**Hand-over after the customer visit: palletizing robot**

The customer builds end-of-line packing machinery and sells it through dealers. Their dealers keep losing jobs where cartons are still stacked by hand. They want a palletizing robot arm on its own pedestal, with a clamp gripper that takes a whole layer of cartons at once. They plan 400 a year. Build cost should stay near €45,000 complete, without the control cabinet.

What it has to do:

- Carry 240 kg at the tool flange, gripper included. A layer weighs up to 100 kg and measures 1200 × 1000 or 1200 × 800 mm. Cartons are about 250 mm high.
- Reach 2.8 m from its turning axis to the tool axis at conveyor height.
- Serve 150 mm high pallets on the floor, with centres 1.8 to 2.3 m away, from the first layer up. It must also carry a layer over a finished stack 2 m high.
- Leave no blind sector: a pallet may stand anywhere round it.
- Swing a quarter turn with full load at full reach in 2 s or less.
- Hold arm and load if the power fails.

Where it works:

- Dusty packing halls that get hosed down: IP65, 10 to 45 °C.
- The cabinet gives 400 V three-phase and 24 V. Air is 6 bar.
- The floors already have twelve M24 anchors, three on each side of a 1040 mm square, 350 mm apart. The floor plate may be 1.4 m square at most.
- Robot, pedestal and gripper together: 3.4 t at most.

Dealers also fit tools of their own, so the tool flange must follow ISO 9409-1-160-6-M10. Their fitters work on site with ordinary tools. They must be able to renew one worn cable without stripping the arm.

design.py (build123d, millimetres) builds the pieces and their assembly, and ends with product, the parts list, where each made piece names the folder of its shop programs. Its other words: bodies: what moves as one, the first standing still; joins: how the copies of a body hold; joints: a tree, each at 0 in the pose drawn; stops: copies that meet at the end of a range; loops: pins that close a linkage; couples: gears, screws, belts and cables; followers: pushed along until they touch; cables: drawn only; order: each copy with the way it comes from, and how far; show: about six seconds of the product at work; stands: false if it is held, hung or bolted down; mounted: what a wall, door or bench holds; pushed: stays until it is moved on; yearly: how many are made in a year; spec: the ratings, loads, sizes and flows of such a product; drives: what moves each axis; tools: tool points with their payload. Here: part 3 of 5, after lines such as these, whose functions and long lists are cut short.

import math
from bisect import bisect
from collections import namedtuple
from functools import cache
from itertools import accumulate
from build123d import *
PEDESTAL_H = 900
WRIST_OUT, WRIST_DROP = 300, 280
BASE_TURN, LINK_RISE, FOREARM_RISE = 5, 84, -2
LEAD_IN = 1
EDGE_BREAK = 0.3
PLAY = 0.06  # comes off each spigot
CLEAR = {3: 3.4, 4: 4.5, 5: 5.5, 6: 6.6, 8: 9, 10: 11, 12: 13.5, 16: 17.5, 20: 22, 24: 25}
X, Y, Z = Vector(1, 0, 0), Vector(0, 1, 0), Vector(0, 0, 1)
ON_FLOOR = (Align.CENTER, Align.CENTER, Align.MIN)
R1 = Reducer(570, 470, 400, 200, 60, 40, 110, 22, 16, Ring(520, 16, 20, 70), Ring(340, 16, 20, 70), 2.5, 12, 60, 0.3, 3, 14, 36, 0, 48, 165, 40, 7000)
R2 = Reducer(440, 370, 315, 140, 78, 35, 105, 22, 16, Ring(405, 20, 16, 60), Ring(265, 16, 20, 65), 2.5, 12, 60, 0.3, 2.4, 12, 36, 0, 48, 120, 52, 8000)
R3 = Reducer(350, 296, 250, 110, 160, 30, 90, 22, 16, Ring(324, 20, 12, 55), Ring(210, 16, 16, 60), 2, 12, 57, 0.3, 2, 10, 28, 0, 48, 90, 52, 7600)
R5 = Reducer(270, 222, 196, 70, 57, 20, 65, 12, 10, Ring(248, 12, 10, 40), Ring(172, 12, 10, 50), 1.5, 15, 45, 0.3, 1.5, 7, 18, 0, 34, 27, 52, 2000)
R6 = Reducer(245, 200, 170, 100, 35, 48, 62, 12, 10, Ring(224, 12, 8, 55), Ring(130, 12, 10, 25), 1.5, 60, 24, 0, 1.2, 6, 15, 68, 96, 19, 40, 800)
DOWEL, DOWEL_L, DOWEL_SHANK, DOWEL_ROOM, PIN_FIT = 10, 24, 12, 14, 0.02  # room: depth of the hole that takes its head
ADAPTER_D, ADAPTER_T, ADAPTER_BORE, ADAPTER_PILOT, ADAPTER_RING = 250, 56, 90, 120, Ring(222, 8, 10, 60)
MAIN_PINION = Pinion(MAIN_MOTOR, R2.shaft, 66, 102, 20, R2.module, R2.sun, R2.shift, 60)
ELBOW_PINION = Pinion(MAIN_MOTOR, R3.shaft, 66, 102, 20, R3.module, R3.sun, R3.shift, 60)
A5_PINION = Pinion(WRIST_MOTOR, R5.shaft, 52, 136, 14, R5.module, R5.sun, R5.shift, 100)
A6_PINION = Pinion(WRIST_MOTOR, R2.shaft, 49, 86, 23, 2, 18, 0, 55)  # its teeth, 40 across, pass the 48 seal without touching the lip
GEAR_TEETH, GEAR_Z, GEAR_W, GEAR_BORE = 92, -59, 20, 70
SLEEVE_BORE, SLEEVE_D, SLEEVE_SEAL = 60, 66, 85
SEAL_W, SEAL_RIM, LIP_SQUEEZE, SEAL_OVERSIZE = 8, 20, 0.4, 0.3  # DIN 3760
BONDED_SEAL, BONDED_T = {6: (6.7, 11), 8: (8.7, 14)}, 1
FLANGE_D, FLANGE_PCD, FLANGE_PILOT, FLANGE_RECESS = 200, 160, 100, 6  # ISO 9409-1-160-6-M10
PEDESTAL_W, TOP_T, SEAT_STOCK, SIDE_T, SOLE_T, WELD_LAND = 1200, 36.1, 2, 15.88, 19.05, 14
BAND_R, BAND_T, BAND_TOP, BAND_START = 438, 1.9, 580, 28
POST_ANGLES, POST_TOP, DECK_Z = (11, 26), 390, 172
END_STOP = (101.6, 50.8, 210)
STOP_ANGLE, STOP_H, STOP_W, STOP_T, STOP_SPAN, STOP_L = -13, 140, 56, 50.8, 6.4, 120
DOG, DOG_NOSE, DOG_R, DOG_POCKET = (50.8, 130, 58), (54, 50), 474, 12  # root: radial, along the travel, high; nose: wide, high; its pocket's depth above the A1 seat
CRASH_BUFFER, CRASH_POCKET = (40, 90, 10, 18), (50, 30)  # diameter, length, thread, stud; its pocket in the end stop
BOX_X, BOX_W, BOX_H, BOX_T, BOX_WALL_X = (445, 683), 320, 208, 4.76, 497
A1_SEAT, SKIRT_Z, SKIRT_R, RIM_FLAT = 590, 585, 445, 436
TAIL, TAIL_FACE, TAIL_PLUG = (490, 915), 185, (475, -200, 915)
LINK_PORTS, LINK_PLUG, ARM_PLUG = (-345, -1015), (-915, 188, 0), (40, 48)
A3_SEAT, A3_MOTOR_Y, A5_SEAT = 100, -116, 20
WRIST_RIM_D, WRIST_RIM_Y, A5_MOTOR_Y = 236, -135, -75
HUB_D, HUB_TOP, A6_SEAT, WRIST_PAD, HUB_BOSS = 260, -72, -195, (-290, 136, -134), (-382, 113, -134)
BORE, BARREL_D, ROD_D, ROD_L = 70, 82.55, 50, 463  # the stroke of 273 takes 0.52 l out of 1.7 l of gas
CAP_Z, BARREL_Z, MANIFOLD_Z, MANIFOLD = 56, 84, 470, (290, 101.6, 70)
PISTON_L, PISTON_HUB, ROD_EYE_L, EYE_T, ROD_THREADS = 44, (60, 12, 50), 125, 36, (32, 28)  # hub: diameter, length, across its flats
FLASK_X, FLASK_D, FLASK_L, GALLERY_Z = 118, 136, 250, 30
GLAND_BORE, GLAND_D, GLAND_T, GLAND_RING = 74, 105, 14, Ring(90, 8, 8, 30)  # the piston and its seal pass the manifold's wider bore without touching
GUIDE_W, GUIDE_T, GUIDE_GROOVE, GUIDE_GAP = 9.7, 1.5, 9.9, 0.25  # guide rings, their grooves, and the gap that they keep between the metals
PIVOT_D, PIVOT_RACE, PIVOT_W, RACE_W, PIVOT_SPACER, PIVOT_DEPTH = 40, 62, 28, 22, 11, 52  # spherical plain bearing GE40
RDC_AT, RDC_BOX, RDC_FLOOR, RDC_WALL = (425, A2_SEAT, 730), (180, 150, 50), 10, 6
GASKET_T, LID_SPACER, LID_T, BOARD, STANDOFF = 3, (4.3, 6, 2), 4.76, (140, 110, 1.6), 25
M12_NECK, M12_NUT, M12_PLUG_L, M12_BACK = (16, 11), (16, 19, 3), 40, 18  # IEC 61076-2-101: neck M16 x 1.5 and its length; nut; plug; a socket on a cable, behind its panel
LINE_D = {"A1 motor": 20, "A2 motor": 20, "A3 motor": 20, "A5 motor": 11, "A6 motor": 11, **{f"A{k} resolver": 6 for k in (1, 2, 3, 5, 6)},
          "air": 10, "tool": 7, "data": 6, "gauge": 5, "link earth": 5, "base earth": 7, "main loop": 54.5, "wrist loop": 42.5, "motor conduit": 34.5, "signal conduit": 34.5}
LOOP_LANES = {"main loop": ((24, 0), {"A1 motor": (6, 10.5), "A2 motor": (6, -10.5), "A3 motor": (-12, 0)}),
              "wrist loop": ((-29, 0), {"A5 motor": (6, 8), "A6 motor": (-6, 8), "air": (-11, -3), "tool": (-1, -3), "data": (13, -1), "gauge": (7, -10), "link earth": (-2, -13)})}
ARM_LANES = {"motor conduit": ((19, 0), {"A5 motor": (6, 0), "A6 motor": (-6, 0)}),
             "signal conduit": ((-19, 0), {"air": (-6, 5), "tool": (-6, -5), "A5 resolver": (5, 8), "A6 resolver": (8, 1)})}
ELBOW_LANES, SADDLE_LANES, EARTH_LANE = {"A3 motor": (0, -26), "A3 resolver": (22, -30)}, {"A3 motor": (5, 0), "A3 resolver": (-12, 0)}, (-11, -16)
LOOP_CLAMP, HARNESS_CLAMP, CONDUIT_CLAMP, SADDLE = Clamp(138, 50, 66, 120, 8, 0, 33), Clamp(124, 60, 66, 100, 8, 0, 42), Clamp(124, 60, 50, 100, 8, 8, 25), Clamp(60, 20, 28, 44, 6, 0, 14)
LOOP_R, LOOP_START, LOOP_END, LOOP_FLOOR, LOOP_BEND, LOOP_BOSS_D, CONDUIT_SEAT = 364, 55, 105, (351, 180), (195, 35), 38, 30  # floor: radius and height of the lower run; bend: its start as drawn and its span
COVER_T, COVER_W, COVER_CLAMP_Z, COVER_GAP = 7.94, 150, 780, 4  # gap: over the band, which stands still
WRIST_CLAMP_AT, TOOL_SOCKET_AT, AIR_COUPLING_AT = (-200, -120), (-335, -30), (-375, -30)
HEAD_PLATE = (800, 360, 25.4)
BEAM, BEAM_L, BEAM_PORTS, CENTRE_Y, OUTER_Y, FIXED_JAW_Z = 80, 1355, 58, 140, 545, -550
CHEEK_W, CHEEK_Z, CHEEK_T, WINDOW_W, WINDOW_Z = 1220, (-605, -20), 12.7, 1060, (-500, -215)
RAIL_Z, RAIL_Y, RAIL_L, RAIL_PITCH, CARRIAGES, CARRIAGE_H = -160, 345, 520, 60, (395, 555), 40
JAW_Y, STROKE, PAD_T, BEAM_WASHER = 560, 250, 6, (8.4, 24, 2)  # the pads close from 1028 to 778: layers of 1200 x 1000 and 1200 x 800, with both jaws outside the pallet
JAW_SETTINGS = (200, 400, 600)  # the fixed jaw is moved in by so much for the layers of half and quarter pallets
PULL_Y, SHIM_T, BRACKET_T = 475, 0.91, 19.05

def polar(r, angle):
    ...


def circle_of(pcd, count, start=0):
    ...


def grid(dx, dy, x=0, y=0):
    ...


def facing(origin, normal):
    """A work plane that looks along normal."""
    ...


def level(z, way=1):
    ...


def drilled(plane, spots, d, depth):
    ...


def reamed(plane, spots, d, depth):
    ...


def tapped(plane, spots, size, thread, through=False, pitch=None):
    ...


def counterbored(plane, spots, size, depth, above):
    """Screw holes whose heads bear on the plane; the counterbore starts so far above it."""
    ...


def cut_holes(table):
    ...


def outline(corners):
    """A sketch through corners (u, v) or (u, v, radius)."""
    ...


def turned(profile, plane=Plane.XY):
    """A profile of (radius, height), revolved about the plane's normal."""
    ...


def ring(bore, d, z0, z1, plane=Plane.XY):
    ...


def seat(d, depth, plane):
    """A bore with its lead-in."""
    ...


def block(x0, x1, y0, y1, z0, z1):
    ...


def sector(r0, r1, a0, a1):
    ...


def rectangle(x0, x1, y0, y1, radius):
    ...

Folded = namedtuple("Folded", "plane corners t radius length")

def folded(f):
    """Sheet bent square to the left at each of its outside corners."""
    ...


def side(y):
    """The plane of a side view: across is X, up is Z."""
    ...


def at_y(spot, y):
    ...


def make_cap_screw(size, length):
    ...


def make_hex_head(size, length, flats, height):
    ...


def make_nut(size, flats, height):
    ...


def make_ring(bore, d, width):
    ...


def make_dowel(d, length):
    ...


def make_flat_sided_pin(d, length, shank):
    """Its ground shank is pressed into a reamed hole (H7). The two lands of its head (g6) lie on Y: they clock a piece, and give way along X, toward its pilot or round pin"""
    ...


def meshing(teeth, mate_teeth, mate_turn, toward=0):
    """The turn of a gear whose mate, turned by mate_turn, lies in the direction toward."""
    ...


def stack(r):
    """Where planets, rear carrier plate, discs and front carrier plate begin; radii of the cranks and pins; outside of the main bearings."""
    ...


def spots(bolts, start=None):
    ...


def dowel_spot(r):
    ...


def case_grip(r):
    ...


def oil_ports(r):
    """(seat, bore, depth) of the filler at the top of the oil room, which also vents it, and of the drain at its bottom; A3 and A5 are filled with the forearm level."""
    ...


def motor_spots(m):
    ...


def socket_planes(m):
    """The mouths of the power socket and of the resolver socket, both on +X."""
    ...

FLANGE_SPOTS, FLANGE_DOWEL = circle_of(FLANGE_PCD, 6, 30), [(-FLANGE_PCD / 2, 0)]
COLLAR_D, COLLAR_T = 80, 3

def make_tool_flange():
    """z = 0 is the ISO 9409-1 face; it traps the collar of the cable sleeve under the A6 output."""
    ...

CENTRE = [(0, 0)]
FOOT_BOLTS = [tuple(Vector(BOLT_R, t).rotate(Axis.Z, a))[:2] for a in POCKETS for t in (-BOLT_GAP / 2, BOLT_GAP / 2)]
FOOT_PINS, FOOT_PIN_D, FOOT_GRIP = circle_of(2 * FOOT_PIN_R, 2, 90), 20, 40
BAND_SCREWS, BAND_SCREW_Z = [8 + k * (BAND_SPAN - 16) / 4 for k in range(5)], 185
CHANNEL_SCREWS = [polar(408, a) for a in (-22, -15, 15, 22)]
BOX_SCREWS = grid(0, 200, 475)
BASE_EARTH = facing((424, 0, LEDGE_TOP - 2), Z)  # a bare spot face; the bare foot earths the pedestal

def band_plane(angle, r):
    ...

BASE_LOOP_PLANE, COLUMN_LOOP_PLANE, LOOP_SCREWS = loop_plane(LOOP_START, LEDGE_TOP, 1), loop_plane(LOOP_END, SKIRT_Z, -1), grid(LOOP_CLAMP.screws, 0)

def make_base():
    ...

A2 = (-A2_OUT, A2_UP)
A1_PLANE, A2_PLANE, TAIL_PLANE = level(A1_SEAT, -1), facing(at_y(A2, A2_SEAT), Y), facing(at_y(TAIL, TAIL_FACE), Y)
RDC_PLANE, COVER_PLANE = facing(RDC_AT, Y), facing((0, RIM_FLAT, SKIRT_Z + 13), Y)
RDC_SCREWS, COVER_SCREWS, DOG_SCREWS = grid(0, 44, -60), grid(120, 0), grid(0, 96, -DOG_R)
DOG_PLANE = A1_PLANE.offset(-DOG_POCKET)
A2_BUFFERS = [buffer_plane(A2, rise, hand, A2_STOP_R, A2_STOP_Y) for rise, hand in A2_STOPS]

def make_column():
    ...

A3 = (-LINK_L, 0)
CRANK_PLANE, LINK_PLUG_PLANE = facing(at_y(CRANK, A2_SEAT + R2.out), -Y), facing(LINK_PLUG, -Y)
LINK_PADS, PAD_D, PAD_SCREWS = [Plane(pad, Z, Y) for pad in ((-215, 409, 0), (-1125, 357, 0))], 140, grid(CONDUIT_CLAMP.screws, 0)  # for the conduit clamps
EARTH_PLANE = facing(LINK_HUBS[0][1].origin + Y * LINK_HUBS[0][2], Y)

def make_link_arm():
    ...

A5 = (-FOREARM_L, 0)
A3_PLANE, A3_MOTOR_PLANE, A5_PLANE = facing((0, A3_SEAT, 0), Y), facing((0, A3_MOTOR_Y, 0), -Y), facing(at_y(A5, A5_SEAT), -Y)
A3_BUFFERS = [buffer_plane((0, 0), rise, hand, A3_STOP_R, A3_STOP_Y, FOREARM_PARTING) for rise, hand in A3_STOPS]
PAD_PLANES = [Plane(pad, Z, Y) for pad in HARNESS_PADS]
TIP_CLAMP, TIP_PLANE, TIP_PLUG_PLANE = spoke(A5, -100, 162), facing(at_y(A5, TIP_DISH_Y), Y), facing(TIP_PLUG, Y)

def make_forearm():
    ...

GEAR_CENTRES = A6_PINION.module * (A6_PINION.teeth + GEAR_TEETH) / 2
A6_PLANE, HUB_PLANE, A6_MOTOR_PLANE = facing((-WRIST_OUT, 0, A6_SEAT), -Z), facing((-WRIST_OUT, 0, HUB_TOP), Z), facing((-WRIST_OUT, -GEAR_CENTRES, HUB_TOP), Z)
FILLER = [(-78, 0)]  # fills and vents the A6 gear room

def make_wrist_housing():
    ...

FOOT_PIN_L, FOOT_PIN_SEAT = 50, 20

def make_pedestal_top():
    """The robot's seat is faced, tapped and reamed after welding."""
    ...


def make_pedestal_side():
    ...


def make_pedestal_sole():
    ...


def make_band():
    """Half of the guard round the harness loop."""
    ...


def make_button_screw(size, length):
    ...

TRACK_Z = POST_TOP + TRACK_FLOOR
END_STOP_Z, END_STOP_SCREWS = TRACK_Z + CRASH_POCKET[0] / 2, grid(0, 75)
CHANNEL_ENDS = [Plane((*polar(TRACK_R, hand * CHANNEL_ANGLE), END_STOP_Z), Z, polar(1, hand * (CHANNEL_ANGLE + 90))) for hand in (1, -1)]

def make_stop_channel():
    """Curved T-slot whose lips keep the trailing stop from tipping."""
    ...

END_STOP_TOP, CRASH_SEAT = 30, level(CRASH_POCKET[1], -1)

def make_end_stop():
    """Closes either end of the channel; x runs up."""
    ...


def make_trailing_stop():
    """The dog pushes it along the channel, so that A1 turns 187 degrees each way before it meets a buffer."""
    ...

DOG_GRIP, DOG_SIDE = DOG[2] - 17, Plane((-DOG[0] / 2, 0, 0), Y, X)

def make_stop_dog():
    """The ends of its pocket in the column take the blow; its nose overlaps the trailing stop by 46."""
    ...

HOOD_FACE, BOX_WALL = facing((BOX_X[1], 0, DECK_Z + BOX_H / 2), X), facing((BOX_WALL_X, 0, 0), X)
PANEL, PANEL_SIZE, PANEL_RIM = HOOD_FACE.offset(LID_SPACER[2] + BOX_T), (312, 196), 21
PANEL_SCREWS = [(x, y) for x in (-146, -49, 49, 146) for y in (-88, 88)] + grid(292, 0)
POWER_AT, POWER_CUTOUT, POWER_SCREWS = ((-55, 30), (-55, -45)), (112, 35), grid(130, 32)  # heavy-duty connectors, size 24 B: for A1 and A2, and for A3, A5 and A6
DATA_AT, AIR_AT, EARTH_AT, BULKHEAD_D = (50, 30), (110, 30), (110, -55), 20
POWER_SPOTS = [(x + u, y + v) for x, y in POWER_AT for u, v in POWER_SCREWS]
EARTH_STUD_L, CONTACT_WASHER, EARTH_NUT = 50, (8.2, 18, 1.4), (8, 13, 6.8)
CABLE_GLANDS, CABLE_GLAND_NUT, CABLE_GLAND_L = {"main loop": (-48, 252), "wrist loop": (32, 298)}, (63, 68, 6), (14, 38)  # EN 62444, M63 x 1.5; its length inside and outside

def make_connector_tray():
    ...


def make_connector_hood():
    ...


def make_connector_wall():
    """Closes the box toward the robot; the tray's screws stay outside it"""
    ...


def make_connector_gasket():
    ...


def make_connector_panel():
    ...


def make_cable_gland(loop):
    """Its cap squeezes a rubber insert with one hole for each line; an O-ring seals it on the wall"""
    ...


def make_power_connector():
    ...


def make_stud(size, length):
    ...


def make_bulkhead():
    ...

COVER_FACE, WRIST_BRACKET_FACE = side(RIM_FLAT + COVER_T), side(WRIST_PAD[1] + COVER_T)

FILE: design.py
COVER = rectangle(-COVER_W / 2, COVER_W / 2, BAND_TOP + COVER_GAP, COVER_CLAMP_Z + HARNESS_CLAMP.width / 2, 10)
COVER_HOLES = (drilled(level(COVER_T), [(x, COVER_PLANE.origin.Z) for x, _ in COVER_SCREWS], CLEAR[8], COVER_T)
               + tapped(level(COVER_T), grid(HARNESS_CLAMP.screws, 0, 0, COVER_CLAMP_Z), 8, COVER_T, through=True))
WRIST_BRACKET = [(-170, -186, 10), (-170, -54, 10), (-285, -54, 20), (-312, -6, 15), (-400, -6, 15), (-400, -60, 15), (-360, -100, 20), (-360, -160, 15), (-230, -186, 20)]
WRIST_BRACKET_HOLES = (drilled(level(COVER_T), grid(CONDUIT_CLAMP.screws, 0, WRIST_PAD[0], WRIST_PAD[2]), CLEAR[8], COVER_T) + tapped(level(COVER_T), grid(0, CONDUIT_CLAMP.screws, *WRIST_CLAMP_AT), 8, COVER_T, through=True)
                       + drilled(level(COVER_T), [TOOL_SOCKET_AT], M12_NECK[0] + 0.5, COVER_T) + drilled(level(COVER_T), [AIR_COUPLING_AT], BULKHEAD_D + 0.5, COVER_T))


def make_slot_cover():
    """Closes the column's cable slot once the harness has slid in, and carries the clamp from which it bows to the link arm."""
    with BuildPart() as part:
        extrude(outline(COVER), COVER_T)
        chamfer(part.faces().filter_by(Axis.Z).edges(), EDGE_BREAK)
        cut_holes(COVER_HOLES)
    return part.part


def make_wrist_bracket():
    """Carries the last conduit clamp, and the socket and the coupling at which the tool's leads come off."""
    with BuildPart() as part:
        extrude(outline(WRIST_BRACKET), COVER_T)
        chamfer(part.faces().filter_by(Axis.Z).edges(), EDGE_BREAK)
        cut_holes(WRIST_BRACKET_HOLES)
    return part.part


def conduits_of(lanes):
    return {name: centre for name, (centre, _) in lanes.items()}


def lines_of(lanes):
    return {name: (x + u, y + v) for (x, y), lines in lanes.values() for name, (u, v) in lines.items()}


def make_clamp(c, lanes):
    """Its halves, which the screws draw onto conduits and cables, are drawn as one"""
    with BuildPart() as part:
        with BuildSketch():
            RectangleRounded(c.length, c.width, 5)
        extrude(amount=c.high)
        chamfer(part.edges().group_by(Axis.Z)[-1], LEAD_IN)
        cut_holes(counterbored(level(c.high - c.sunk), grid(c.screws, 0), c.screw, c.high, c.sunk + 1))
        cut_holes([h for line, (u, v) in lanes.items() for h in drilled(side(-c.width / 2), [(u, c.axis + v)], LINE_D[line], c.width)])
    return part.part

def make_loop_clamp(hand):
    """The conduits end in it, and a rubber star behind each grips its lines. hand: 1 on the base, -1 on the column."""
    with BuildPart() as part:
        add(make_clamp(LOOP_CLAMP, lines_of(LOOP_LANES)))
        mouth = side(-hand * LOOP_CLAMP.width / 2).offset(CONDUIT_SEAT * (hand < 0))
        cut_holes([h for loop, (u, _) in conduits_of(LOOP_LANES).items() for h in drilled(mouth, [(u, LOOP_CLAMP.axis)], LINE_D[loop], CONDUIT_SEAT)])
    return part.part


def make_harness_clamp():
    return make_clamp(HARNESS_CLAMP, conduits_of(ARM_LANES) | ELBOW_LANES)


def make_conduit_clamp():
    return make_clamp(CONDUIT_CLAMP, conduits_of(ARM_LANES))


def make_cable_saddle():
    return make_clamp(SADDLE, SADDLE_LANES)


def make_blanking_plug(d, head):
    with BuildPart() as part:
        add(turned([(0, 0), (d / 2 - 2, 0), (d / 2 - 2, -12), (d / 2 - 1, -12), (1.02 * d / 2, -10), (1.02 * d / 2, 0), (head / 2, 0), (head / 2, 3, 1.5), (0, 3)]))
    return part.part


def make_column_grommet():
    with BuildPart() as part:
        add(turned([(30, 3, 2.5), (50, 3, 1.5), (50, 0), (45.5, 0), (46.5, -22), (48.5, -22), (44, -28), (30, -28, 2.5)]))
    return part.part


def make_buffer(d, length, size, stud):
    with BuildPart() as part:
        add(turned([(0, -stud), (size / 2, -stud), (size / 2, 0), (d / 2, 0), (d / 2, length, d / 8), (0, length)]))
    return part.part


# ---------------------------------------------------------------- resolver box
LID_SCREWS, BOARD_SCREWS, LID_SOCKETS = grid(RDC_BOX[0] - 16, RDC_BOX[1] - 16), grid(BOARD[0] - 12, BOARD[1] - 12) + grid(0, BOARD[1] - 12), [(x, y) for y in (-36, 36) for x in (-40, 0, 40)]
RDC_HOLES = drilled(level(RDC_FLOOR), RDC_SCREWS, CLEAR[8], RDC_FLOOR) + tapped(level(RDC_FLOOR), BOARD_SCREWS, 3, 6) + tapped(level(RDC_BOX[2]), LID_SCREWS, 4, 12)


def rdc_outline(inset=0):
    with BuildSketch() as sketch:
        RectangleRounded(RDC_BOX[0] - 2 * inset, RDC_BOX[1] - 2 * inset, 22 if inset else 8)
    return sketch.sketch


def make_resolver_box():
    with BuildPart() as part:
        extrude(rdc_outline(), RDC_BOX[2])
        extrude(level(RDC_FLOOR) * rdc_outline(RDC_WALL), RDC_BOX[2], mode=Mode.SUBTRACT)
        cut_holes(RDC_HOLES)
    return part.part


def make_resolver_gasket():
    with BuildPart() as part:
        extrude(rdc_outline() - rdc_outline(RDC_WALL), GASKET_T)
        cut_holes(drilled(level(GASKET_T), LID_SCREWS, LID_SPACER[1], GASKET_T))
    return part.part


BOARD_TOP, LID_Z = RDC_FLOOR + STANDOFF + BOARD[2], RDC_BOX[2] + LID_SPACER[2]
M12_MOUTH = tapped(level(M12_NECK[1]), CENTRE, 12, 8, through=True, pitch=1)
LID_HOLES = drilled(level(LID_T), LID_SOCKETS, M12_NECK[0] + 0.5, LID_T) + drilled(level(LID_T), LID_SCREWS, CLEAR[4], LID_T)


def make_resolver_lid():
    with BuildPart() as part:
        extrude(rdc_outline(), LID_T)
        cut_holes(LID_HOLES)
    return part.part


def make_resolver_board():
    with BuildPart() as part:
        Box(*BOARD, align=ON_FLOOR)
        cut_holes(drilled(level(BOARD[2]), BOARD_SCREWS, 3.2, BOARD[2]))
    return part.part


def make_standoff(size, stud, flats, length):
    with BuildPart() as part:
        add(make_hex_head(size, stud, flats, length))
        cut_holes(tapped(level(length), CENTRE, size, stud + 3))
    return part.part


def make_m12_socket(back):
    """Seals under its panel, z = 0. Those under the lid stand on the board, and the lid lifts off once the nuts are undone."""
    with BuildPart() as part:
        add(turned([(0, -back), (7, -back), (7, -4), (10, -4), (10, 0), (M12_NECK[0] / 2, 0), (M12_NECK[0] / 2, M12_NECK[1]), (0, M12_NECK[1])]))
        cut_holes(M12_MOUTH)
    return part.part


def make_lead_plug():
    with BuildPart() as part:
        add(turned([(0, -7), (6, -7), (6, 0), (7.5, 0), (7.5, 12), (6.5, 13), (6.5, M12_PLUG_L - 10), (4.5, M12_PLUG_L), (0, M12_PLUG_L)]))
    return part.part


# ---------------------------------------------------------------- counterbalance
def eye_outline(d, shank, length):
    with BuildSketch() as sketch:
        Circle(d / 2)
        Rectangle(length, shank, align=(Align.MIN, Align.CENTER))
        fillet(sketch.vertices().filter_by_position(Axis.X, 1, length - 1), 12)
    return sketch.sketch


CYLINDER_EYE_D, EYE_BAR, ROD_EYE = 94, 101.6, (90, 46, ROD_EYE_L)
RACE_DEPTH, RACE_SHOULDER, CLIP_GROOVE, CLIP_GROOVE_W = (EYE_T + RACE_W) / 2, 56, 65, 2.15  # DIN 472
RACE_SEAT = PIVOT_RACE - 0.035  # N7
ROD_EYE_HOLES = tapped(facing((ROD_EYE_L, 0, 0), X), CENTRE, 24, ROD_THREADS[1] + 3, pitch=2)


def race_seat():
    return [seat(RACE_SEAT, RACE_DEPTH, level(EYE_T / 2)), ring(0, RACE_SHOULDER, -EYE_T, 0), ring(0, CLIP_GROOVE, RACE_W / 2, RACE_W / 2 + CLIP_GROOVE_W)]


def make_rod_eye():
    with BuildPart() as part:
        extrude(eye_outline(*ROD_EYE), EYE_T / 2, both=True)
        add(race_seat(), mode=Mode.SUBTRACT)
        cut_holes(ROD_EYE_HOLES)
    return part.part


WELD_BEVEL, CAP_END, EYE_PLANE = 4, BARREL_Z + 4, Plane((0, 0, 0), Z, Y)
CAP_PROFILE = [(BORE / 2 - 1.5, CAP_END), (BORE / 2 - 0.5, CAP_END - 1), (BORE / 2 - 0.5, BARREL_Z), (BARREL_D / 2 - WELD_BEVEL, BARREL_Z), (BARREL_D / 2, BARREL_Z - WELD_BEVEL),
               (BARREL_D / 2, CAP_Z - 2), (EYE_BAR / 2, CAP_Z - 30)]
BREATHER = facing((0, 29, CAP_Z), -Z)
CAP_VENT = tapped(BREATHER, CENTRE, 8, 7, pitch=1) + drilled(BREATHER, CENTRE, 4.5, CAP_END - CAP_Z)


def tongue_outline():
    with BuildSketch() as sketch:
        Circle(CYLINDER_EYE_D / 2)
        Rectangle(CAP_END + 2, CYLINDER_EYE_D, align=(Align.MIN, Align.CENTER))
    return sketch.sketch


def make_cylinder_eye():
    """Eye and cap of the barrel in one piece; the butt weld on its spigot goes through the whole wall."""
    with BuildPart() as part:
        add(turned([(0, CAP_END), *CAP_PROFILE, (EYE_BAR / 2, -EYE_BAR / 2), (0, -EYE_BAR / 2)]))
        extrude(EYE_PLANE * tongue_outline(), EYE_BAR, both=True, mode=Mode.INTERSECT)
        add([block(-EYE_BAR, EYE_BAR, *sorted((hand * EYE_T / 2, hand * EYE_BAR)), -EYE_BAR, CAP_Z) for hand in (-1, 1)], mode=Mode.SUBTRACT)
        add([cut.moved(EYE_PLANE.location) for cut in race_seat()], mode=Mode.SUBTRACT)
        cut_holes(CAP_VENT)
    return part.part


BARREL_SOCKET, SEAL_RAMP = 10, (1.5, 5)  # a seal climbs so far over such a length on its way in
BARREL_END = MANIFOLD_Z + BARREL_SOCKET


def make_cylinder_barrel():
    """Honed after welding, in line with the gland's seat in the manifold."""
    r0, r1, (rise, run) = BORE / 2, BARREL_D / 2, SEAL_RAMP
    with BuildPart() as part:
        add(turned([(r0, BARREL_Z), (r1 - WELD_BEVEL, BARREL_Z), (r1, BARREL_Z + WELD_BEVEL), (r1, BARREL_END), (r0 + rise, BARREL_END), (r0, BARREL_END - run)]))
    return part.part


GALLERY_ENDS = [facing((hand * MANIFOLD[0] / 2, 0, GALLERY_Z), X * hand) for hand in (1, -1)]
FLASK_PORTS = tapped(level(0, -1), grid(2 * FLASK_X, 0), 20, 17, pitch=1.5) + drilled(level(0, -1), grid(2 * FLASK_X, 0), 10, GALLERY_Z)
GLAND_THREADS = tapped(level(MANIFOLD[2]), spots(GLAND_RING), GLAND_RING.size, 19)
GALLERY = [h for plane in GALLERY_ENDS for h in drilled(plane, CENTRE, 13, MANIFOLD[0] / 2 - BORE / 2 + 2) + tapped(plane, CENTRE, 16, 14, pitch=1.5)]


def make_manifold():
    """Leads the oil from the rod side of the piston to both accumulators, the gauge and the fill valve, which all seal on milled faces."""
    with BuildPart() as part:
        Box(*MANIFOLD, align=ON_FLOOR)
        add([seat(GLAND_BORE, MANIFOLD[2], level(MANIFOLD[2])), seat(BARREL_D + 0.25, BARREL_SOCKET, level(0, -1))], mode=Mode.SUBTRACT)
        cut_holes(FLASK_PORTS + GLAND_THREADS + GALLERY)
    return part.part


CORD, GROOVE_W, GROOVE_DEPTH = 3, 4.15, 2.5
SLIDING_DEPTH = 5.5  # ISO 7425 grooves of the piston seal and the rod seal
GLAND_NOSE, GLAND_SPIGOT = (72, 26), 24


def groove(r, z, way, depth=SLIDING_DEPTH, width=GROOVE_W):
    return ring(*sorted((2 * r + way, 2 * (r - way * depth))), z - width / 2, z + width / 2)


def make_guide_ring(d, way):
    """A strip with one cut, sprung into its groove."""
    with BuildPart() as part:
        extrude(sector(*sorted((d / 2, d / 2 - way * (GUIDE_T - PLAY / 2))), 2, 358), GUIDE_W / 2, both=True)
    return part.part


def make_wiper():
    r0, r1 = (ROD_D - PLAY) / 2 - LIP_SQUEEZE, ROD_D / 2 + WIPER_DEPTH + SEAL_OVERSIZE
    with BuildPart() as part:
        add(turned([(r0 + 1.5, -2), (r1, -2), (r1, 2), (r0, 2), (r0, 1)]))
    return part.part


def make_sliding_seal(d, way):
    """A PTFE ring on a rubber ring that presses it, drawn as one"""
    with BuildPart() as part:
        for depth, width in ((2, 3.9), (SLIDING_DEPTH + 0.75, 2.6)):
            add(ring(*sorted((d, d - 2 * way * depth)), -width / 2, width / 2))
    return part.part


GLAND_HOLES = drilled(level(GLAND_T), spots(GLAND_RING), CLEAR[GLAND_RING.size], GLAND_T)
GLAND_SEAL_Z, ROD_GUIDE_Z, ROD_SEAL_Z, WIPER_Z, WIPER_DEPTH = -14, (-15, -1), 10, 21, 4
PISTON_GUIDE_Z = (-9, 9 - PISTON_L)


def make_gland():
    r, nose, bore = (GLAND_BORE - PLAY) / 2, GLAND_NOSE[0] / 2, ROD_D / 2 + GUIDE_GAP
    with BuildPart() as part:
        add(turned([(bore + 1, -GLAND_SPIGOT), (r - 1, -GLAND_SPIGOT), (r, 1 - GLAND_SPIGOT), (r, 0), (GLAND_D / 2, 0), (GLAND_D / 2, GLAND_T), (nose, GLAND_T),
                    (nose, GLAND_NOSE[1] - 1), (nose - 1, GLAND_NOSE[1]), (bore, GLAND_NOSE[1]), (bore, 1 - GLAND_SPIGOT)]))
        add([groove(GLAND_BORE / 2, GLAND_SEAL_Z, 1, GROOVE_DEPTH), groove(ROD_D / 2, ROD_SEAL_Z, -1), groove(ROD_D / 2, WIPER_Z, -1, WIPER_DEPTH),
             *(groove(ROD_D / 2, z, -1, GUIDE_T - PLAY / 2, GUIDE_GROOVE) for z in ROD_GUIDE_Z)], mode=Mode.SUBTRACT)
        cut_holes(GLAND_HOLES)
    return part.part


def spanner_flats(across, z0, z1):
    return [block(-BORE, BORE, *sorted((hand * across / 2, hand * BORE)), z0, z1) for hand in (-1, 1)]


PISTON_HOLES, PISTON_END = tapped(level(0), CENTRE, 24, ROD_THREADS[0] + 3, pitch=2), -PISTON_L - PISTON_HUB[1]


def make_piston():
    """Its thread is blind, so that no way leads through it from the oil to the breather."""
    r, (hub, _, flats) = BORE / 2 - GUIDE_GAP, PISTON_HUB
    with BuildPart() as part:
        add(turned([(0, 0), (r - LEAD_IN, 0), (r, -LEAD_IN), (r, LEAD_IN - PISTON_L), (r - LEAD_IN, -PISTON_L), (hub / 2, -PISTON_L), (hub / 2, PISTON_END), (0, PISTON_END)]))
        add([groove(BORE / 2, -PISTON_L / 2, 1), *(groove(BORE / 2, z, 1, GUIDE_T, GUIDE_GROOVE) for z in PISTON_GUIDE_Z), *spanner_flats(flats, PISTON_END, -PISTON_L)], mode=Mode.SUBTRACT)
        cut_holes(PISTON_HOLES)
    return part.part


RELIEF_D, RELIEF_W, RELIEF_R = 21, 5, 1.5  # DIN 76
ROD_NECK, ROD_FLATS = ROD_D - 2 * SEAL_RAMP[0], (41, 20)  # across, long


def rod_end(thread, neck):
    """From the tip of an M24 x 2 thread over its shoulder, along a neck and up the seal's ramp to the rod."""
    return [(0, thread), (10.5, thread), (12, thread - 1.5), (12, 0), (ROD_NECK / 2, 0), *[(ROD_NECK / 2, -neck)] * (neck > 0), ((ROD_D - PLAY) / 2, -neck - SEAL_RAMP[1])]


def make_piston_rod():
    """Piston and eye are drawn onto its shoulders with 400 N m: 100 kN, against a pull of 47 kN at most."""
    flats, neck = ROD_FLATS
    with BuildPart() as part:
        add(turned([(r, -z) for r, z in rod_end(ROD_THREADS[0], 0)] + [(r, ROD_L + z) for r, z in rod_end(ROD_THREADS[1], neck + 1)[::-1]]))
        for z in (-RELIEF_W, ROD_L):
            add(turned([(RELIEF_D / 2, z, RELIEF_R), (ROD_D, z), (ROD_D, z + RELIEF_W), (RELIEF_D / 2, z + RELIEF_W, RELIEF_R)]), mode=Mode.SUBTRACT)
        add(spanner_flats(flats, ROD_L - neck, ROD_L), mode=Mode.SUBTRACT)
    return part.part


PIN_HEAD, PIN_L, PIN_GRIP = (50, 8), PIVOT_W + PIVOT_SPACER + PIVOT_DEPTH - 2, 80


def make_pivot_pin():
    """z = 0 is under the head; one screw draws it against bearing and spacer."""
    r, (head, high) = (PIVOT_D - 0.02) / 2, PIN_HEAD
    with BuildPart() as part:
        add(turned([(0, -PIN_L), (r - 1, -PIN_L), (r, 1 - PIN_L), (r, 0), (head / 2, 0), (head / 2, high - 1), (head / 2 - 1, high), (0, high)]))
        cut_holes(counterbored(level(PIN_GRIP - PIN_L), CENTRE, 12, PIN_GRIP, 20))
    return part.part


def make_pivot_inner_ring():
    with BuildPart() as part:
        Sphere(26.5)
        add(ring(PIVOT_D, PIVOT_RACE, -PIVOT_W / 2, PIVOT_W / 2), mode=Mode.INTERSECT)
    return part.part


def make_pivot_outer_ring():
    with BuildPart() as part:
        add(ring(0, PIVOT_RACE, -RACE_W / 2, RACE_W / 2))
        Sphere(26.55, mode=Mode.SUBTRACT)
    return part.part


def make_circlip():
    with BuildPart() as part:
        extrude(sector(27, CLIP_GROOVE / 2, 15, 345), 2, dir=Z)
        cut_holes(drilled(level(2), [polar(29, a) for a in (20, 340)], 2.5, 2))
    return part.part


def make_pivot_spacer():
    return make_ring(PIVOT_D + 0.2, PIN_HEAD[0], PIVOT_SPACER)


def make_accumulator():
    r = FLASK_D / 2
    with BuildPart() as part:
        add(make_hex_head(20, 14, 41, 18))
        add(turned([(0, 18), (22, 18), (r, 55, 60), (r, FLASK_L - 62, 70), (20, FLASK_L - 18), (16, FLASK_L - 18), (16, FLASK_L, 3), (0, FLASK_L)]))
        add(turned([(0, -14), (5, -14), (5, 32), (r - 18, 66, 40), (r - 18, FLASK_L - 90, 40), (0, FLASK_L - 60)]), mode=Mode.SUBTRACT)
    return part.part


def make_gauge():
    with BuildPart() as part:
        add(make_hex_head(16, 11, 22, 12))
        add(turned([(0, 12), (25, 12, 3), (25, 38), (22, 38), (22, 36), (0, 36)]))
    return part.part


# ---------------------------------------------------------------- gripper
BEAM_Z = -HEAD_PLATE[2] - BEAM / 2
BEAM_BOLTS, BEAM_SPOTS = [(x, 0) for x in (-360, -140, 140, 360)], grid(BEAM_PORTS, BEAM_PORTS)
HEAD_BOLTS = [(x, y) for y in (-CENTRE_Y, CENTRE_Y) for x, _ in BEAM_BOLTS]
BRACKET_GAP = 120
BRACKET_BOLTS = grid(BRACKET_GAP, 2 * CENTRE_Y)
CENTRE_BEAMS, OUTER_BEAMS = grid(2 * CENTRE_Y, 0, 0, BEAM_Z), [*grid(2 * OUTER_Y, 0, 0, BEAM_Z), (-JAW_Y, FIXED_JAW_Z)]
CHEEK_SCREWS = [(y + u, z + v) for y, z in CENTRE_BEAMS + OUTER_BEAMS for u, v in BEAM_SPOTS]
RAIL_SCREWS, CARRIAGE_SCREWS = [(k * RAIL_PITCH, 0) for k in range(-4, 5)], grid(35, 35)  # profile rail, size 25
VALVE_AT, VALVE_SCREWS, HOSE_AT, HOSE_SLOT = (250, -105), grid(100, 0), (20, -150), (110, 44)
HEAD_HOLES = (drilled(level(0), FLANGE_SPOTS, CLEAR[10], HEAD_PLATE[2]) + drilled(level(0), HEAD_BOLTS, CLEAR[8], HEAD_PLATE[2]) + reamed(level(0), FLANGE_DOWEL, DOWEL, DOWEL_SHANK)
              + tapped(level(0), BRACKET_BOLTS, 8, HEAD_PLATE[2], through=True))


def head_outline(bore):
    with BuildSketch() as sketch:
        RectangleRounded(*HEAD_PLATE[:2], 20)
        Circle(bore / 2, mode=Mode.SUBTRACT)
        with Locations(grid(490, 0)):
            RectangleRounded(260, 210, 30, mode=Mode.SUBTRACT)
    return sketch.sketch


def make_head_plate():
    with BuildPart() as part:
        extrude(head_outline(SLEEVE_BORE), -HEAD_PLATE[2])
        add(seat(FLANGE_PILOT, FLANGE_RECESS, level(0)), mode=Mode.SUBTRACT)
        cut_holes(HEAD_HOLES)
    return part.part


RING_BORE, RING_T = 80, 2 * FLANGE_RECESS - 0.4


def make_centring_ring():
    with BuildPart() as part:
        add(ring(RING_BORE, FLANGE_PILOT - PLAY, 0, RING_T))
        chamfer(part.edges().filter_by(GeomType.CIRCLE).group_by(SortBy.RADIUS)[-1], LEAD_IN)
    return part.part


def clipped_square(width, clip):
    a, b = width / 2, width / 2 - clip
    return [(a, -b), (a, b), (b, a), (-b, a), (-a, b), (-a, -b), (-b, -a), (b, -a)]


BEAM_SECTION, BEAM_PORT_D = (clipped_square(BEAM, 3), clipped_square(BEAM - 8, 26)), 6.8
BEAM_HOLES = drilled(level(BEAM / 2), BEAM_BOLTS + grid(BRACKET_GAP, 0), CLEAR[8], BEAM)


def beam_threads(length):
    return [h for hand in (-1, 1) for h in tapped(facing(X * hand * length / 2, X * hand), BEAM_SPOTS, 8, 22)]


def make_beam(length=BEAM_L, holes=()):
    with BuildPart() as part:
        with BuildSketch(Plane.YZ):
            add(outline(BEAM_SECTION[0]))
            add(outline(BEAM_SECTION[1]), mode=Mode.SUBTRACT)
            with Locations(BEAM_SPOTS):
                Circle(BEAM_PORT_D / 2, mode=Mode.SUBTRACT)
        extrude(amount=length / 2, both=True)
        cut_holes([*beam_threads(length), *holes])
    return part.part


def make_centre_beam():
    return make_beam(BEAM_L, BEAM_HOLES)


def moved_by(spots_, at):
    return [(x + at[0], y + at[1]) for x, y in spots_]


CHEEK_HOLES = (drilled(level(CHEEK_T), CHEEK_SCREWS + [p for y in JAW_SETTINGS for p in moved_by(BEAM_SPOTS, (y - JAW_Y, FIXED_JAW_Z))], CLEAR[8], CHEEK_T)
               + tapped(level(CHEEK_T), moved_by(RAIL_SCREWS, (RAIL_Y, RAIL_Z)) + moved_by(VALVE_SCREWS, VALVE_AT), 6, CHEEK_T, through=True))


def cheek_outline():
    with BuildSketch() as sketch:
        add(outline(rectangle(-CHEEK_W / 2, CHEEK_W / 2, *CHEEK_Z, 40)))
        add(outline(rectangle(-WINDOW_W / 2, WINDOW_W / 2, *WINDOW_Z, 30)), mode=Mode.SUBTRACT)
        with Locations(HOSE_AT):
            SlotOverall(*HOSE_SLOT, mode=Mode.SUBTRACT)
        with Locations((-400, HOSE_AT[1] + 20)):
            SlotOverall(150, 70, mode=Mode.SUBTRACT)
    return sketch.sketch


def make_gripper_cheek():
    with BuildPart() as part:
        extrude(cheek_outline(), CHEEK_T)
        cut_holes(CHEEK_HOLES)
        chamfer(part.edges(Select.LAST).filter_by(GeomType.CIRCLE), EDGE_BREAK)
    return part.part


def make_cheek_grommet():
    with BuildPart() as part:
        for z, high, grow, mode in ((-2, 2, 4, Mode.ADD), (0, CHEEK_T, 0.6, Mode.ADD), (CHEEK_T, 2, 6, Mode.ADD), (-2, CHEEK_T + 4, -10, Mode.SUBTRACT)):
            with BuildSketch(level(z)):
                SlotOverall(HOSE_SLOT[0] + grow, HOSE_SLOT[1] + grow)
            extrude(amount=high, mode=mode)
    return part.part


# The moving jaw is a frame: two arms on two carriages each, a beam that the cylinder pulls, and a beam that presses the cartons.
# Four M6 of class 12.9 clamp each carriage to its arm; they hold 6 kN by friction, against 3.1 kN from the grip.
# The pull beam lies on the cylinder's axis, and a floating joint between them keeps side load and bending off the rod.
AIR_FOOT, AIR_FOOT_T, AIR_FOOT_SCREWS = (93, 63, 56), 6, grid(63, 0, 0, -41)  # ISO 15552 MS1, bore 80: wide, up to the axis, long
FLOATING_L, FLOATING_T, FLOATING_BOLTS = 87, 16, grid(100, 0)
BRACKET_Z = BEAM_Z - BEAM / 2 - BRACKET_T
PULL_Z, JAW_BEAM_L = BRACKET_Z - AIR_FOOT[1], BEAM_L - 2 * (CARRIAGE_H + CHEEK_T + SHIM_T)
JAW_BEAMS, JAW_BEAM_HOLES = [(PULL_Y, PULL_Z), (JAW_Y, FIXED_JAW_Z)], drilled(side(-BEAM / 2), FLOATING_BOLTS, CLEAR[8], BEAM)
JAW_ARM = [(365, -128, 10), (365, -192, 10), (495, -315, 30), (517, -592, 10), (603, -592, 10), (603, -128, 10)]
ARM_SCREWS, JAW_SCREWS = [p for spot in JAW_BEAMS for p in moved_by(BEAM_SPOTS, spot)], [p for y in CARRIAGES for p in moved_by(CARRIAGE_SCREWS, (y, RAIL_Z))]
JAW_ARM_HOLES = drilled(level(CHEEK_T), ARM_SCREWS, CLEAR[8], CHEEK_T) + drilled(level(CHEEK_T), JAW_SCREWS, CLEAR[6], CHEEK_T)


def make_jaw_arm():
    with BuildPart() as part:
        extrude(outline(JAW_ARM), CHEEK_T)
        cut_holes(JAW_ARM_HOLES)
    return part.part


def make_jaw_shim():
    """Its thickness is picked so that both arms lie on their carriages without strain"""
    with BuildPart() as part:
        extrude(outline(BEAM_SECTION[0]), SHIM_T)
        cut_holes(drilled(level(SHIM_T), BEAM_SPOTS, CLEAR[8], SHIM_T))
    return part.part


def make_jaw_beam():
    return make_beam(JAW_BEAM_L, JAW_BEAM_HOLES)


def make_jaw_pad():
    with BuildPart() as part:
        with BuildSketch():
            RectangleRounded(1200, BEAM - 10, 10)
        extrude(amount=PAD_T)
    return part.part


def make_rail():
    with BuildPart() as part:
        Box(RAIL_L, 23, 22, align=ON_FLOOR)
        add([block(-RAIL_L, RAIL_L, y - 3, y + 3, 9, 15) for y in (-11.5, 11.5)], mode=Mode.SUBTRACT)
        cut_holes(counterbored(level(13), RAIL_SCREWS, 6, 13, 9))
    return part.part


CARRIAGE_HOLES = tapped(level(CARRIAGE_H), CARRIAGE_SCREWS, 6, 8)


def make_carriage():
    with BuildPart() as part:
        add(block(-42, 42, -24, 24, 5.5, CARRIAGE_H))
        add(block(-42, 42, -11.55, 11.55, 0, 22.05), mode=Mode.SUBTRACT)
        add([block(-42, 42, y - 2.95, y + 2.95, 9.05, 14.95) for y in (-11.5, 11.5)])
        cut_holes(CARRIAGE_HOLES)
    return part.part


AIR_L, AIR_SCREWS, AIR_ROD_END, AIR_THREAD = 128 + STROKE, grid(72, 72), 46 + STROKE, 40  # ISO 15552, bore 80
AIR_ENDS = [level(0), Plane(-Z * AIR_L, -X, -Z)]
AIR_HOLES = [h for plane in AIR_ENDS for h in tapped(plane, AIR_SCREWS, 10, 17)]
AIR_FACE = PULL_Y - BEAM / 2 - FLOATING_L - AIR_THREAD / 2 - AIR_ROD_END
AIR_PORTS = (-22, 22 - AIR_L)
SWITCH_Y, SWITCH_Z = -24, (-64, -64 - STROKE)  # one tells that the jaw is open, the other that it has closed on nothing


def make_air_cylinder():
    with BuildPart() as part:
        with BuildSketch():
            RectangleRounded(95, 95, 10)
        extrude(amount=-AIR_L)
        add([ring(0, 45, 0, 30), *(ring(0, 18, 0, 20, facing((45, 0, z), X)) for z in AIR_PORTS)])
        add([ring(0, 80, 49 - AIR_L, -49), ring(0, 25, -49, 30)], mode=Mode.SUBTRACT)
        add(block(43, 50, SWITCH_Y - 3, SWITCH_Y + 3, 45 - AIR_L, -45), mode=Mode.SUBTRACT)  # slot for the switches
        cut_holes(AIR_HOLES)
    return part.part


def make_cylinder_switch():
    with BuildPart() as part:
        add(block(43, 49, -3, 3, -15, 15))
    return part.part


def make_air_piston():
    with BuildPart() as part:
        add([ring(0, 79.9, -79, -49), ring(0, 24.9, -49, AIR_ROD_END), ring(0, 20, AIR_ROD_END, AIR_ROD_END + AIR_THREAD)])
    return part.part


FLOATING_THREAD = tapped(level(FLOATING_L), CENTRE, 20, 24, pitch=1.5)


def make_floating_joint():
    """Flange, housing and the socket for the rod, which floats in it; drawn as one"""
    with BuildPart() as part:
        with BuildSketch():
            SlotOverall(124, 60)
        extrude(amount=FLOATING_T)
        add(turned([(0, 0), (29, 0), (29, 52, 4), (14, 52), (14, 60), (0, 60)]))
        with BuildSketch(level(60)):
            RegularPolygon(15, 6, major_radius=False)
        extrude(amount=FLOATING_L - 60)
        cut_holes(FLOATING_THREAD + drilled(level(FLOATING_T), FLOATING_BOLTS, CLEAR[8], FLOATING_T))
    return part.part


AIR_FOOT_SOLE, AIR_FOOT_EARS = facing(Y * (AIR_FOOT_T - AIR_FOOT[1]), Y), [spot for spot in AIR_SCREWS if spot[1] < 0]


def make_cylinder_foot():
    width, high, length = AIR_FOOT
    with BuildPart() as part:
        add(folded(Folded(facing(-X * width / 2, X), [(-high, length), (-high, 0), (-10, 0)], AIR_FOOT_T, 4, width)))
        cut_holes(drilled(level(AIR_FOOT_T), CENTRE, 46, AIR_FOOT_T) + drilled(level(AIR_FOOT_T), AIR_FOOT_EARS, CLEAR[10], AIR_FOOT_T) + drilled(AIR_FOOT_SOLE, AIR_FOOT_SCREWS, 12, AIR_FOOT_T))
    return part.part


BRACKET_THREADS = [(x, end + hand * y) for end, hand in ((AIR_FACE, -1), (AIR_FACE - AIR_L, 1)) for x, y in AIR_FOOT_SCREWS]
BRACKET_HOLES = drilled(level(BRACKET_T), BRACKET_BOLTS, CLEAR[8], BRACKET_T) + tapped(level(BRACKET_T), BRACKET_THREADS, 10, BRACKET_T, through=True)


def bracket_outline():
    wide, beams = BRACKET_GAP / 2 + 18, CENTRE_Y + BEAM / 2
    half = [(wide, beams, 10), (wide, -beams, 30), (AIR_FOOT[0] / 2 + 4, AIR_FACE - AIR_L - AIR_FOOT[2] - 8, 10)]
    return outline(half + [(-u, *rest) for u, *rest in half[::-1]])


def make_cylinder_bracket():
    """A plate under both centre beams, from which the cylinder hangs with a foot at each end"""
    with BuildPart() as part:
        extrude(bracket_outline(), BRACKET_T)
        cut_holes(BRACKET_HOLES)
    return part.part


PIPE_D, PIPE_PITCH = 13.157, 1.337  # G1/4, ISO 228
VALVE_PORT, PRESSURE_SWITCH_L = tapped(level(44), CENTRE, PIPE_D, 11, pitch=PIPE_PITCH), 32  # on the line that clamps
VALVE_SOCKET, VALVE_INLET = (facing((x, -40, 28), -Y) for x in (-15, 15))  # M12 connector and push-in fitting


def make_valve():
    with BuildPart() as part:
        add([block(-60, 60, -24, 24, 0, 10), block(-40, 40, -24, 24, 10, 44), block(-30, 30, 24, 52, 12, 42), ring(0, 12, -16, 0, VALVE_SOCKET), ring(0, 18, -16, 0, VALVE_INLET)])
        cut_holes(drilled(level(10), VALVE_SCREWS, CLEAR[6], 10) + VALVE_PORT)
    return part.part


def make_pressure_switch():
    with BuildPart() as part:
        add(make_hex_head(PIPE_D, 8, 22, 8))
        add(turned([(0, 8), (10, 8), (10, PRESSURE_SWITCH_L, 2), (0, PRESSURE_SWITCH_L)]))
    return part.part


# ---------------------------------------------------------------- where things stand
FLIP = Rot(180, 0, 0)
COLUMN = Pos(0, 0, PEDESTAL_H)
STAND = COLUMN * Rot(0, 0, BASE_TURN)
LINK = COLUMN * Pos(at_y(A2, 0)) * Rot(0, LINK_RISE, 0)
FOREARM = LINK * Pos(at_y(A3, 0)) * Rot(0, FOREARM_RISE - LINK_RISE, 0)
WRIST = FOREARM * Pos(at_y(A5, 0)) * Rot(0, -FOREARM_RISE, 0)
TOOL = WRIST * Pos(-WRIST_OUT, 0, -WRIST_DROP)


def on(frame, plane):
    return frame * plane.location


def places(frame, spots_, z=0, down=False):
    return [frame * Pos(*spot, z) * (FLIP if down else Pos()) for spot in spots_]


def screws(frames, size, length):
    return [frame * make_cap_screw(size, length) for frame in frames]


class Drive:
    """One axis: where its reducer's parts and its motor stand when the carrier is turned so far against the case."""

    def __init__(self, name, r, case, turn, bodies, motor, sockets, pinion):
        self.name, self.r, self.case, self.pinion, self.s = name, r, case, pinion, stack(r)
        self.case_body, self.carrier_body = bodies
        self.carrier, crank_turn, s = case * Rot(0, 0, turn), -r.pin_count * turn, self.s
        self.cranks = [self.carrier * Pos(*spot) * Rot(0, 0, crank_turn) for spot in circle_of(2 * s.cranks, 3)]
        self.discs = [self.carrier * Pos(*polar(r.throw, crank_turn + 180 * k), s.discs + k * (s.disc_w + 1)) * Rot(0, 0, 180 * k) for k in (0, 1)]
        self.bearings = [case * Pos(0, 0, z) for z in (s.rear, s.front)]
        self.seal = case * Pos(0, 0, s.nose) * FLIP
        self.case_screws = places(case, spots(r.case_ring), case_grip(r))
        sun_turn = meshing(r.sun, r.planet, crank_turn)
        self.sun, self.motor = self.carrier * Rot(0, 0, sun_turn), (self.carrier if r is R5 else case) * motor * Rot(0, 0, sockets)
        self.rotor = case * motor * Rot(0, 0, meshing(pinion.teeth, GEAR_TEETH, sun_turn + turn, 270)) if r.bore else self.sun * motor
        self.ratio = r.pin_count * r.planet / r.sun + (r is not R5)
        self.motor_body = self.carrier_body if r is R5 else self.case_body
        self.plugs = [on(self.motor, plane) for plane in socket_planes(pinion.motor)]
        self.motor_screws = places(self.motor, motor_spots(pinion.motor), -pinion.motor.flange, True)
        self.pinion_end = self.rotor * Pos(0, 0, pinion.length)

    def pinion_screw(self):
        return self.pinion_end * Pos(0, 0, BONDED_T) * make_cap_screw(self.pinion.motor.end_screw, self.pinion.screw_l)

    def out_screws(self, grip):
        return screws(places(self.carrier, spots(self.r.out_ring), self.r.out + grip), *self.r.out_ring[2:])


D1 = Drive("A1", R1, on(COLUMN, A1_PLANE), -BASE_TURN, ("column", "base"), Pos(0, 0, -R1.back - ADAPTER_T), 180, MAIN_PINION)
D2 = Drive("A2", R2, on(COLUMN, A2_PLANE), LINK_RISE, ("column", "link arm"), Pos(0, 0, -R2.back - ADAPTER_T), 0, MAIN_PINION)
D3 = Drive("A3", R3, on(FOREARM, A3_PLANE), LINK_RISE - FOREARM_RISE, ("forearm", "link arm"), Pos(0, 0, A3_MOTOR_Y - A3_SEAT), -90, ELBOW_PINION)
D5 = Drive("A5", R5, on(FOREARM, A5_PLANE), FOREARM_RISE, ("forearm", "wrist"), Pos(0, 0, A5_SEAT - A5_MOTOR_Y) * FLIP, 195, A5_PINION)

D6 = Drive("A6", R6, on(WRIST, A6_PLANE), 0, ("wrist", "flange"), Pos(0, GEAR_CENTRES, A6_SEAT - HUB_TOP), -90, A6_PINION)
MAIN, SMALL = (D1, D2, D3), (D5, D6)
DRIVES, CASE_TURNS = MAIN + SMALL, (D1, D3)
SLEEVE = D6.carrier * Pos(0, 0, R6.out + 5 + COLLAR_T) * FLIP
DOWELS = [p for d in DRIVES for p in places(d.carrier, dowel_spot(d.r), d.r.out + DOWEL_SHANK, True)] + places(TOOL, FLANGE_DOWEL, -DOWEL_SHANK)
OIL_PORTS = [(d, on(d.case, plane)) for d in DRIVES for plane, _, _ in oil_ports(d.r)]
OIL_PLUGS = [frame for _, frame in OIL_PORTS] + places(on(WRIST, HUB_PLANE), FILLER)

REAR_PIVOT, FRONT_PIVOT = (on(frame, plane) * Pos(0, 0, PIVOT_SPACER + PIVOT_W / 2) for frame, plane in ((COLUMN, TAIL_PLANE), (LINK, CRANK_PLANE)))
PIVOTS, PULL = (REAR_PIVOT, FRONT_PIVOT), FRONT_PIVOT.position - REAR_PIVOT.position
CYLINDER = Plane(REAR_PIVOT.position, Y.cross(PULL), PULL).location
FRAMES = {"base": STAND, "column": COLUMN, "link arm": LINK, "forearm": FOREARM, "wrist": WRIST, "flange": TOOL, "cylinder": CYLINDER}
ROD, OIL_BLOCK = CYLINDER * Pos(0, 0, PULL.length - ROD_EYE_L - ROD_L), CYLINDER * Pos(0, 0, MANIFOLD_Z)
GLAND = OIL_BLOCK * Pos(0, 0, MANIFOLD[2])
END_STOPS = [on(STAND, plane) for plane in CHANNEL_ENDS]
SOCKETS, RDC = on(STAND, PANEL), on(COLUMN, RDC_PLANE)
EARTH_FACES, EARTH_POINTS = places(SOCKETS, [EARTH_AT]) + places(SOCKETS, [EARTH_AT], -BOX_T, True), [on(LINK, EARTH_PLANE), on(STAND, BASE_EARTH)]
LID = RDC * Pos(0, 0, LID_Z)  # four spacers stop the gasket's squeeze at a third
GLAND_SEATS = {loop: on(STAND, BOX_WALL) * Pos(spot) * Rot(0, 180, 0) for loop, spot in CABLE_GLANDS.items()}
LOOP_CLAMPS = [on(STAND, BASE_LOOP_PLANE), on(COLUMN, COLUMN_LOOP_PLANE)]
HARNESS_CLAMPS = [on(COLUMN, facing((0, RIM_FLAT - HARNESS_CLAMP.high, COVER_CLAMP_Z), Y)), *(on(LINK, plane) for plane in LINK_PADS)]
CONDUIT_CLAMPS = [*(on(FOREARM, plane) for plane in PAD_PLANES), on(WRIST, Plane(at_y(WRIST_CLAMP_AT, WRIST_PAD[1] + COVER_T), Z, Y))]
CLAMP_HEADS = [*(p for frame in LOOP_CLAMPS for p in places(frame, LOOP_SCREWS, LOOP_CLAMP.high)), *places(HARNESS_CLAMPS[0], PAD_SCREWS, 0, True),
               *(p for frame in HARNESS_CLAMPS[1:] for p in places(frame, PAD_SCREWS, HARNESS_CLAMP.high))]
TOOL_SOCKET, AIR_COUPLING = places(on(WRIST, WRIST_BRACKET_FACE), (TOOL_SOCKET_AT, AIR_COUPLING_AT))
CRASH_BUFFERS = [on(frame, CRASH_SEAT) for frame in END_STOPS] + [on(COLUMN, plane) for plane in A2_BUFFERS]
BUFFERS = [on(FOREARM, plane) for plane in A3_BUFFERS]
BAND_HEADS = [on(STAND, band_plane(start + a, BAND_R + BAND_T)) for start in (BAND_START, 180) for a in BAND_SCREWS]
CHEEKS = [on(TOOL, facing((x, 0, 0), X)) for x in (BEAM_L / 2, -BEAM_L / 2 - CHEEK_T)]
RAILS = [on(TOOL, facing((hand * BEAM_L / 2, RAIL_Y, RAIL_Z), -X * hand)) for hand in (1, -1)]
VALVE = CHEEKS[0] * Pos(*VALVE_AT, CHEEK_T)
PRESSURE_SWITCH = on(VALVE, VALVE_PORT[0].plane)
AIR, FLOATING_JOINT = on(TOOL, facing((0, AIR_FACE, PULL_Z), Y)), on(TOOL, facing((0, PULL_Y - BEAM / 2, PULL_Z), -Y))
AIR_FEET = [on(AIR, plane) for plane in AIR_ENDS]
JAW_ARMS = [on(TOOL, facing((x, 0, 0), X)) for x in (JAW_BEAM_L / 2 + SHIM_T, -JAW_BEAM_L / 2 - SHIM_T - CHEEK_T)]
BEAM_NUTS = places(TOOL, HEAD_BOLTS, BEAM_Z - BEAM / 2, True) + places(FLOATING_JOINT, FLOATING_BOLTS, -BEAM, True)

if __name__ == "__main__":
    assembly = Compound(children=[
        STAND * Pos(0, 0, -PEDESTAL_H) * make_pedestal_sole(),  # Pedestal sole-1
        *[STAND * Rot(0, 0, a) * facing((WELD_LAND - PEDESTAL_W / 2, WELD_LAND + SIDE_T - PEDESTAL_W / 2, SOLE_T - PEDESTAL_H), -Y).location * make_pedestal_side() for a in (0, 90, 180, 270)],  # Pedestal side
        STAND * make_pedestal_top(),  # Pedestal top-1
        STAND * Pos(*FOOT_PINS[0], -FOOT_PIN_SEAT) * make_dowel(FOOT_PIN_D, FOOT_PIN_L),  # Foot pin-1
        STAND * Pos(*FOOT_PINS[1], -FOOT_PIN_SEAT) * Rot(0, 0, 90) * make_flat_sided_pin(FOOT_PIN_D, FOOT_PIN_L, FOOT_PIN_SEAT),  # Flat-sided pin-1
        *[p * make_ring(25, 44, 4) for p in places(STAND, FOOT_BOLTS, FOOT_GRIP)],  # Foot washer
        *[p * make_hex_head(24, 70, 36, 15) for p in places(STAND, FOOT_BOLTS, FOOT_GRIP + 4)],  # Foot bolt

        STAND * make_base(),  # Base-1
        COLUMN * make_column(),  # Column-1
        LINK * make_link_arm(),  # Link arm-1
        FOREARM * make_forearm(),  # Forearm-1
        WRIST * make_wrist_housing(),  # Wrist housing-1
        TOOL * make_tool_flange(),  # Tool flange-1
        on(COLUMN, facing(TAIL_PLUG, -Y)) * make_blanking_plug(74, 80),  # Tail plug-1
        *[p * make_blanking_plug(*ARM_PLUG) for p in (on(LINK, LINK_PLUG_PLANE), on(FOREARM, TIP_PLUG_PLANE))],  # Arm plug
        *[p * make_buffer(*CRASH_BUFFER) for p in BUFFERS],  # Buffer

        *[STAND * Rot(0, 0, a) * make_band() for a in (BAND_START, 180)],  # Band
        *[p * make_button_screw(6, 12) for p in BAND_HEADS],  # Band screw
        STAND * make_stop_channel(),  # Stop channel-1
        *screws(places(STAND, CHANNEL_SCREWS, POST_TOP + 32), 16, 60),  # Channel screw
        *[p * make_end_stop() for p in END_STOPS],  # End stop
        *screws([p for plane in CHANNEL_ENDS for p in places(on(STAND, plane), END_STOP_SCREWS, END_STOP[1])], 16, 80),  # End stop screw
        *[p * make_buffer(*CRASH_BUFFER) for p in CRASH_BUFFERS],  # End buffer
        STAND * Rot(0, 0, STOP_ANGLE) * Pos(0, 0, TRACK_Z) * make_trailing_stop(),  # Trailing stop-1
        on(COLUMN, DOG_PLANE) * Pos(-DOG_R, 0) * make_stop_dog(),  # Stop dog-1
        *screws(places(on(COLUMN, DOG_PLANE), DOG_SCREWS, DOG_GRIP), 16, 70),  # Dog screw

        STAND * make_connector_tray(),  # Connector tray-1
        *[p * make_ring(*CONTACT_WASHER) for p in places(STAND, BOX_SCREWS, DECK_Z + BOX_T)],  # Contact washer
        *screws(places(STAND, BOX_SCREWS, DECK_Z + BOX_T + CONTACT_WASHER[2]), 8, 20),  # Tray screw
        STAND * make_connector_hood(),  # Connector hood-1
        on(STAND, BOX_WALL) * make_connector_wall(),  # Connector wall-1
        GLAND_SEATS["main loop"] * make_cable_gland("main loop"),  # Main cable gland-1
        GLAND_SEATS["wrist loop"] * make_cable_gland("wrist loop"),  # Wrist cable gland-1
        *[p * Pos(0, 0, -BOX_T) * FLIP * make_nut(*CABLE_GLAND_NUT) for p in GLAND_SEATS.values()],  # Cable gland nut
        on(STAND, HOOD_FACE) * make_connector_gasket(),  # Connector gasket-1
        *[p * make_ring(*LID_SPACER) for p in places(on(STAND, HOOD_FACE), PANEL_SCREWS)],  # Panel spacer
        SOCKETS * make_connector_panel(),  # Connector panel-1
        *screws(places(SOCKETS, PANEL_SCREWS), 4, 16),  # Hood screw
        *[p * make_power_connector() for p in places(SOCKETS, POWER_AT)],  # Motor connector
        *screws(places(SOCKETS, POWER_SPOTS, 5), 4, 10),  # Connector screw
        SOCKETS * Pos(*DATA_AT) * make_bulkhead(),  # Data connector-1
        SOCKETS * Pos(*AIR_AT) * make_bulkhead(),  # Air inlet-1
        *[p * make_nut(BULKHEAD_D, 30, 10) for p in places(SOCKETS, (DATA_AT, AIR_AT), -BOX_T, True)],  # Bulkhead nut
        SOCKETS * Pos(*EARTH_AT, (EARTH_STUD_L - BOX_T) / 2) * make_stud(EARTH_NUT[0], EARTH_STUD_L),  # Earth stud-1
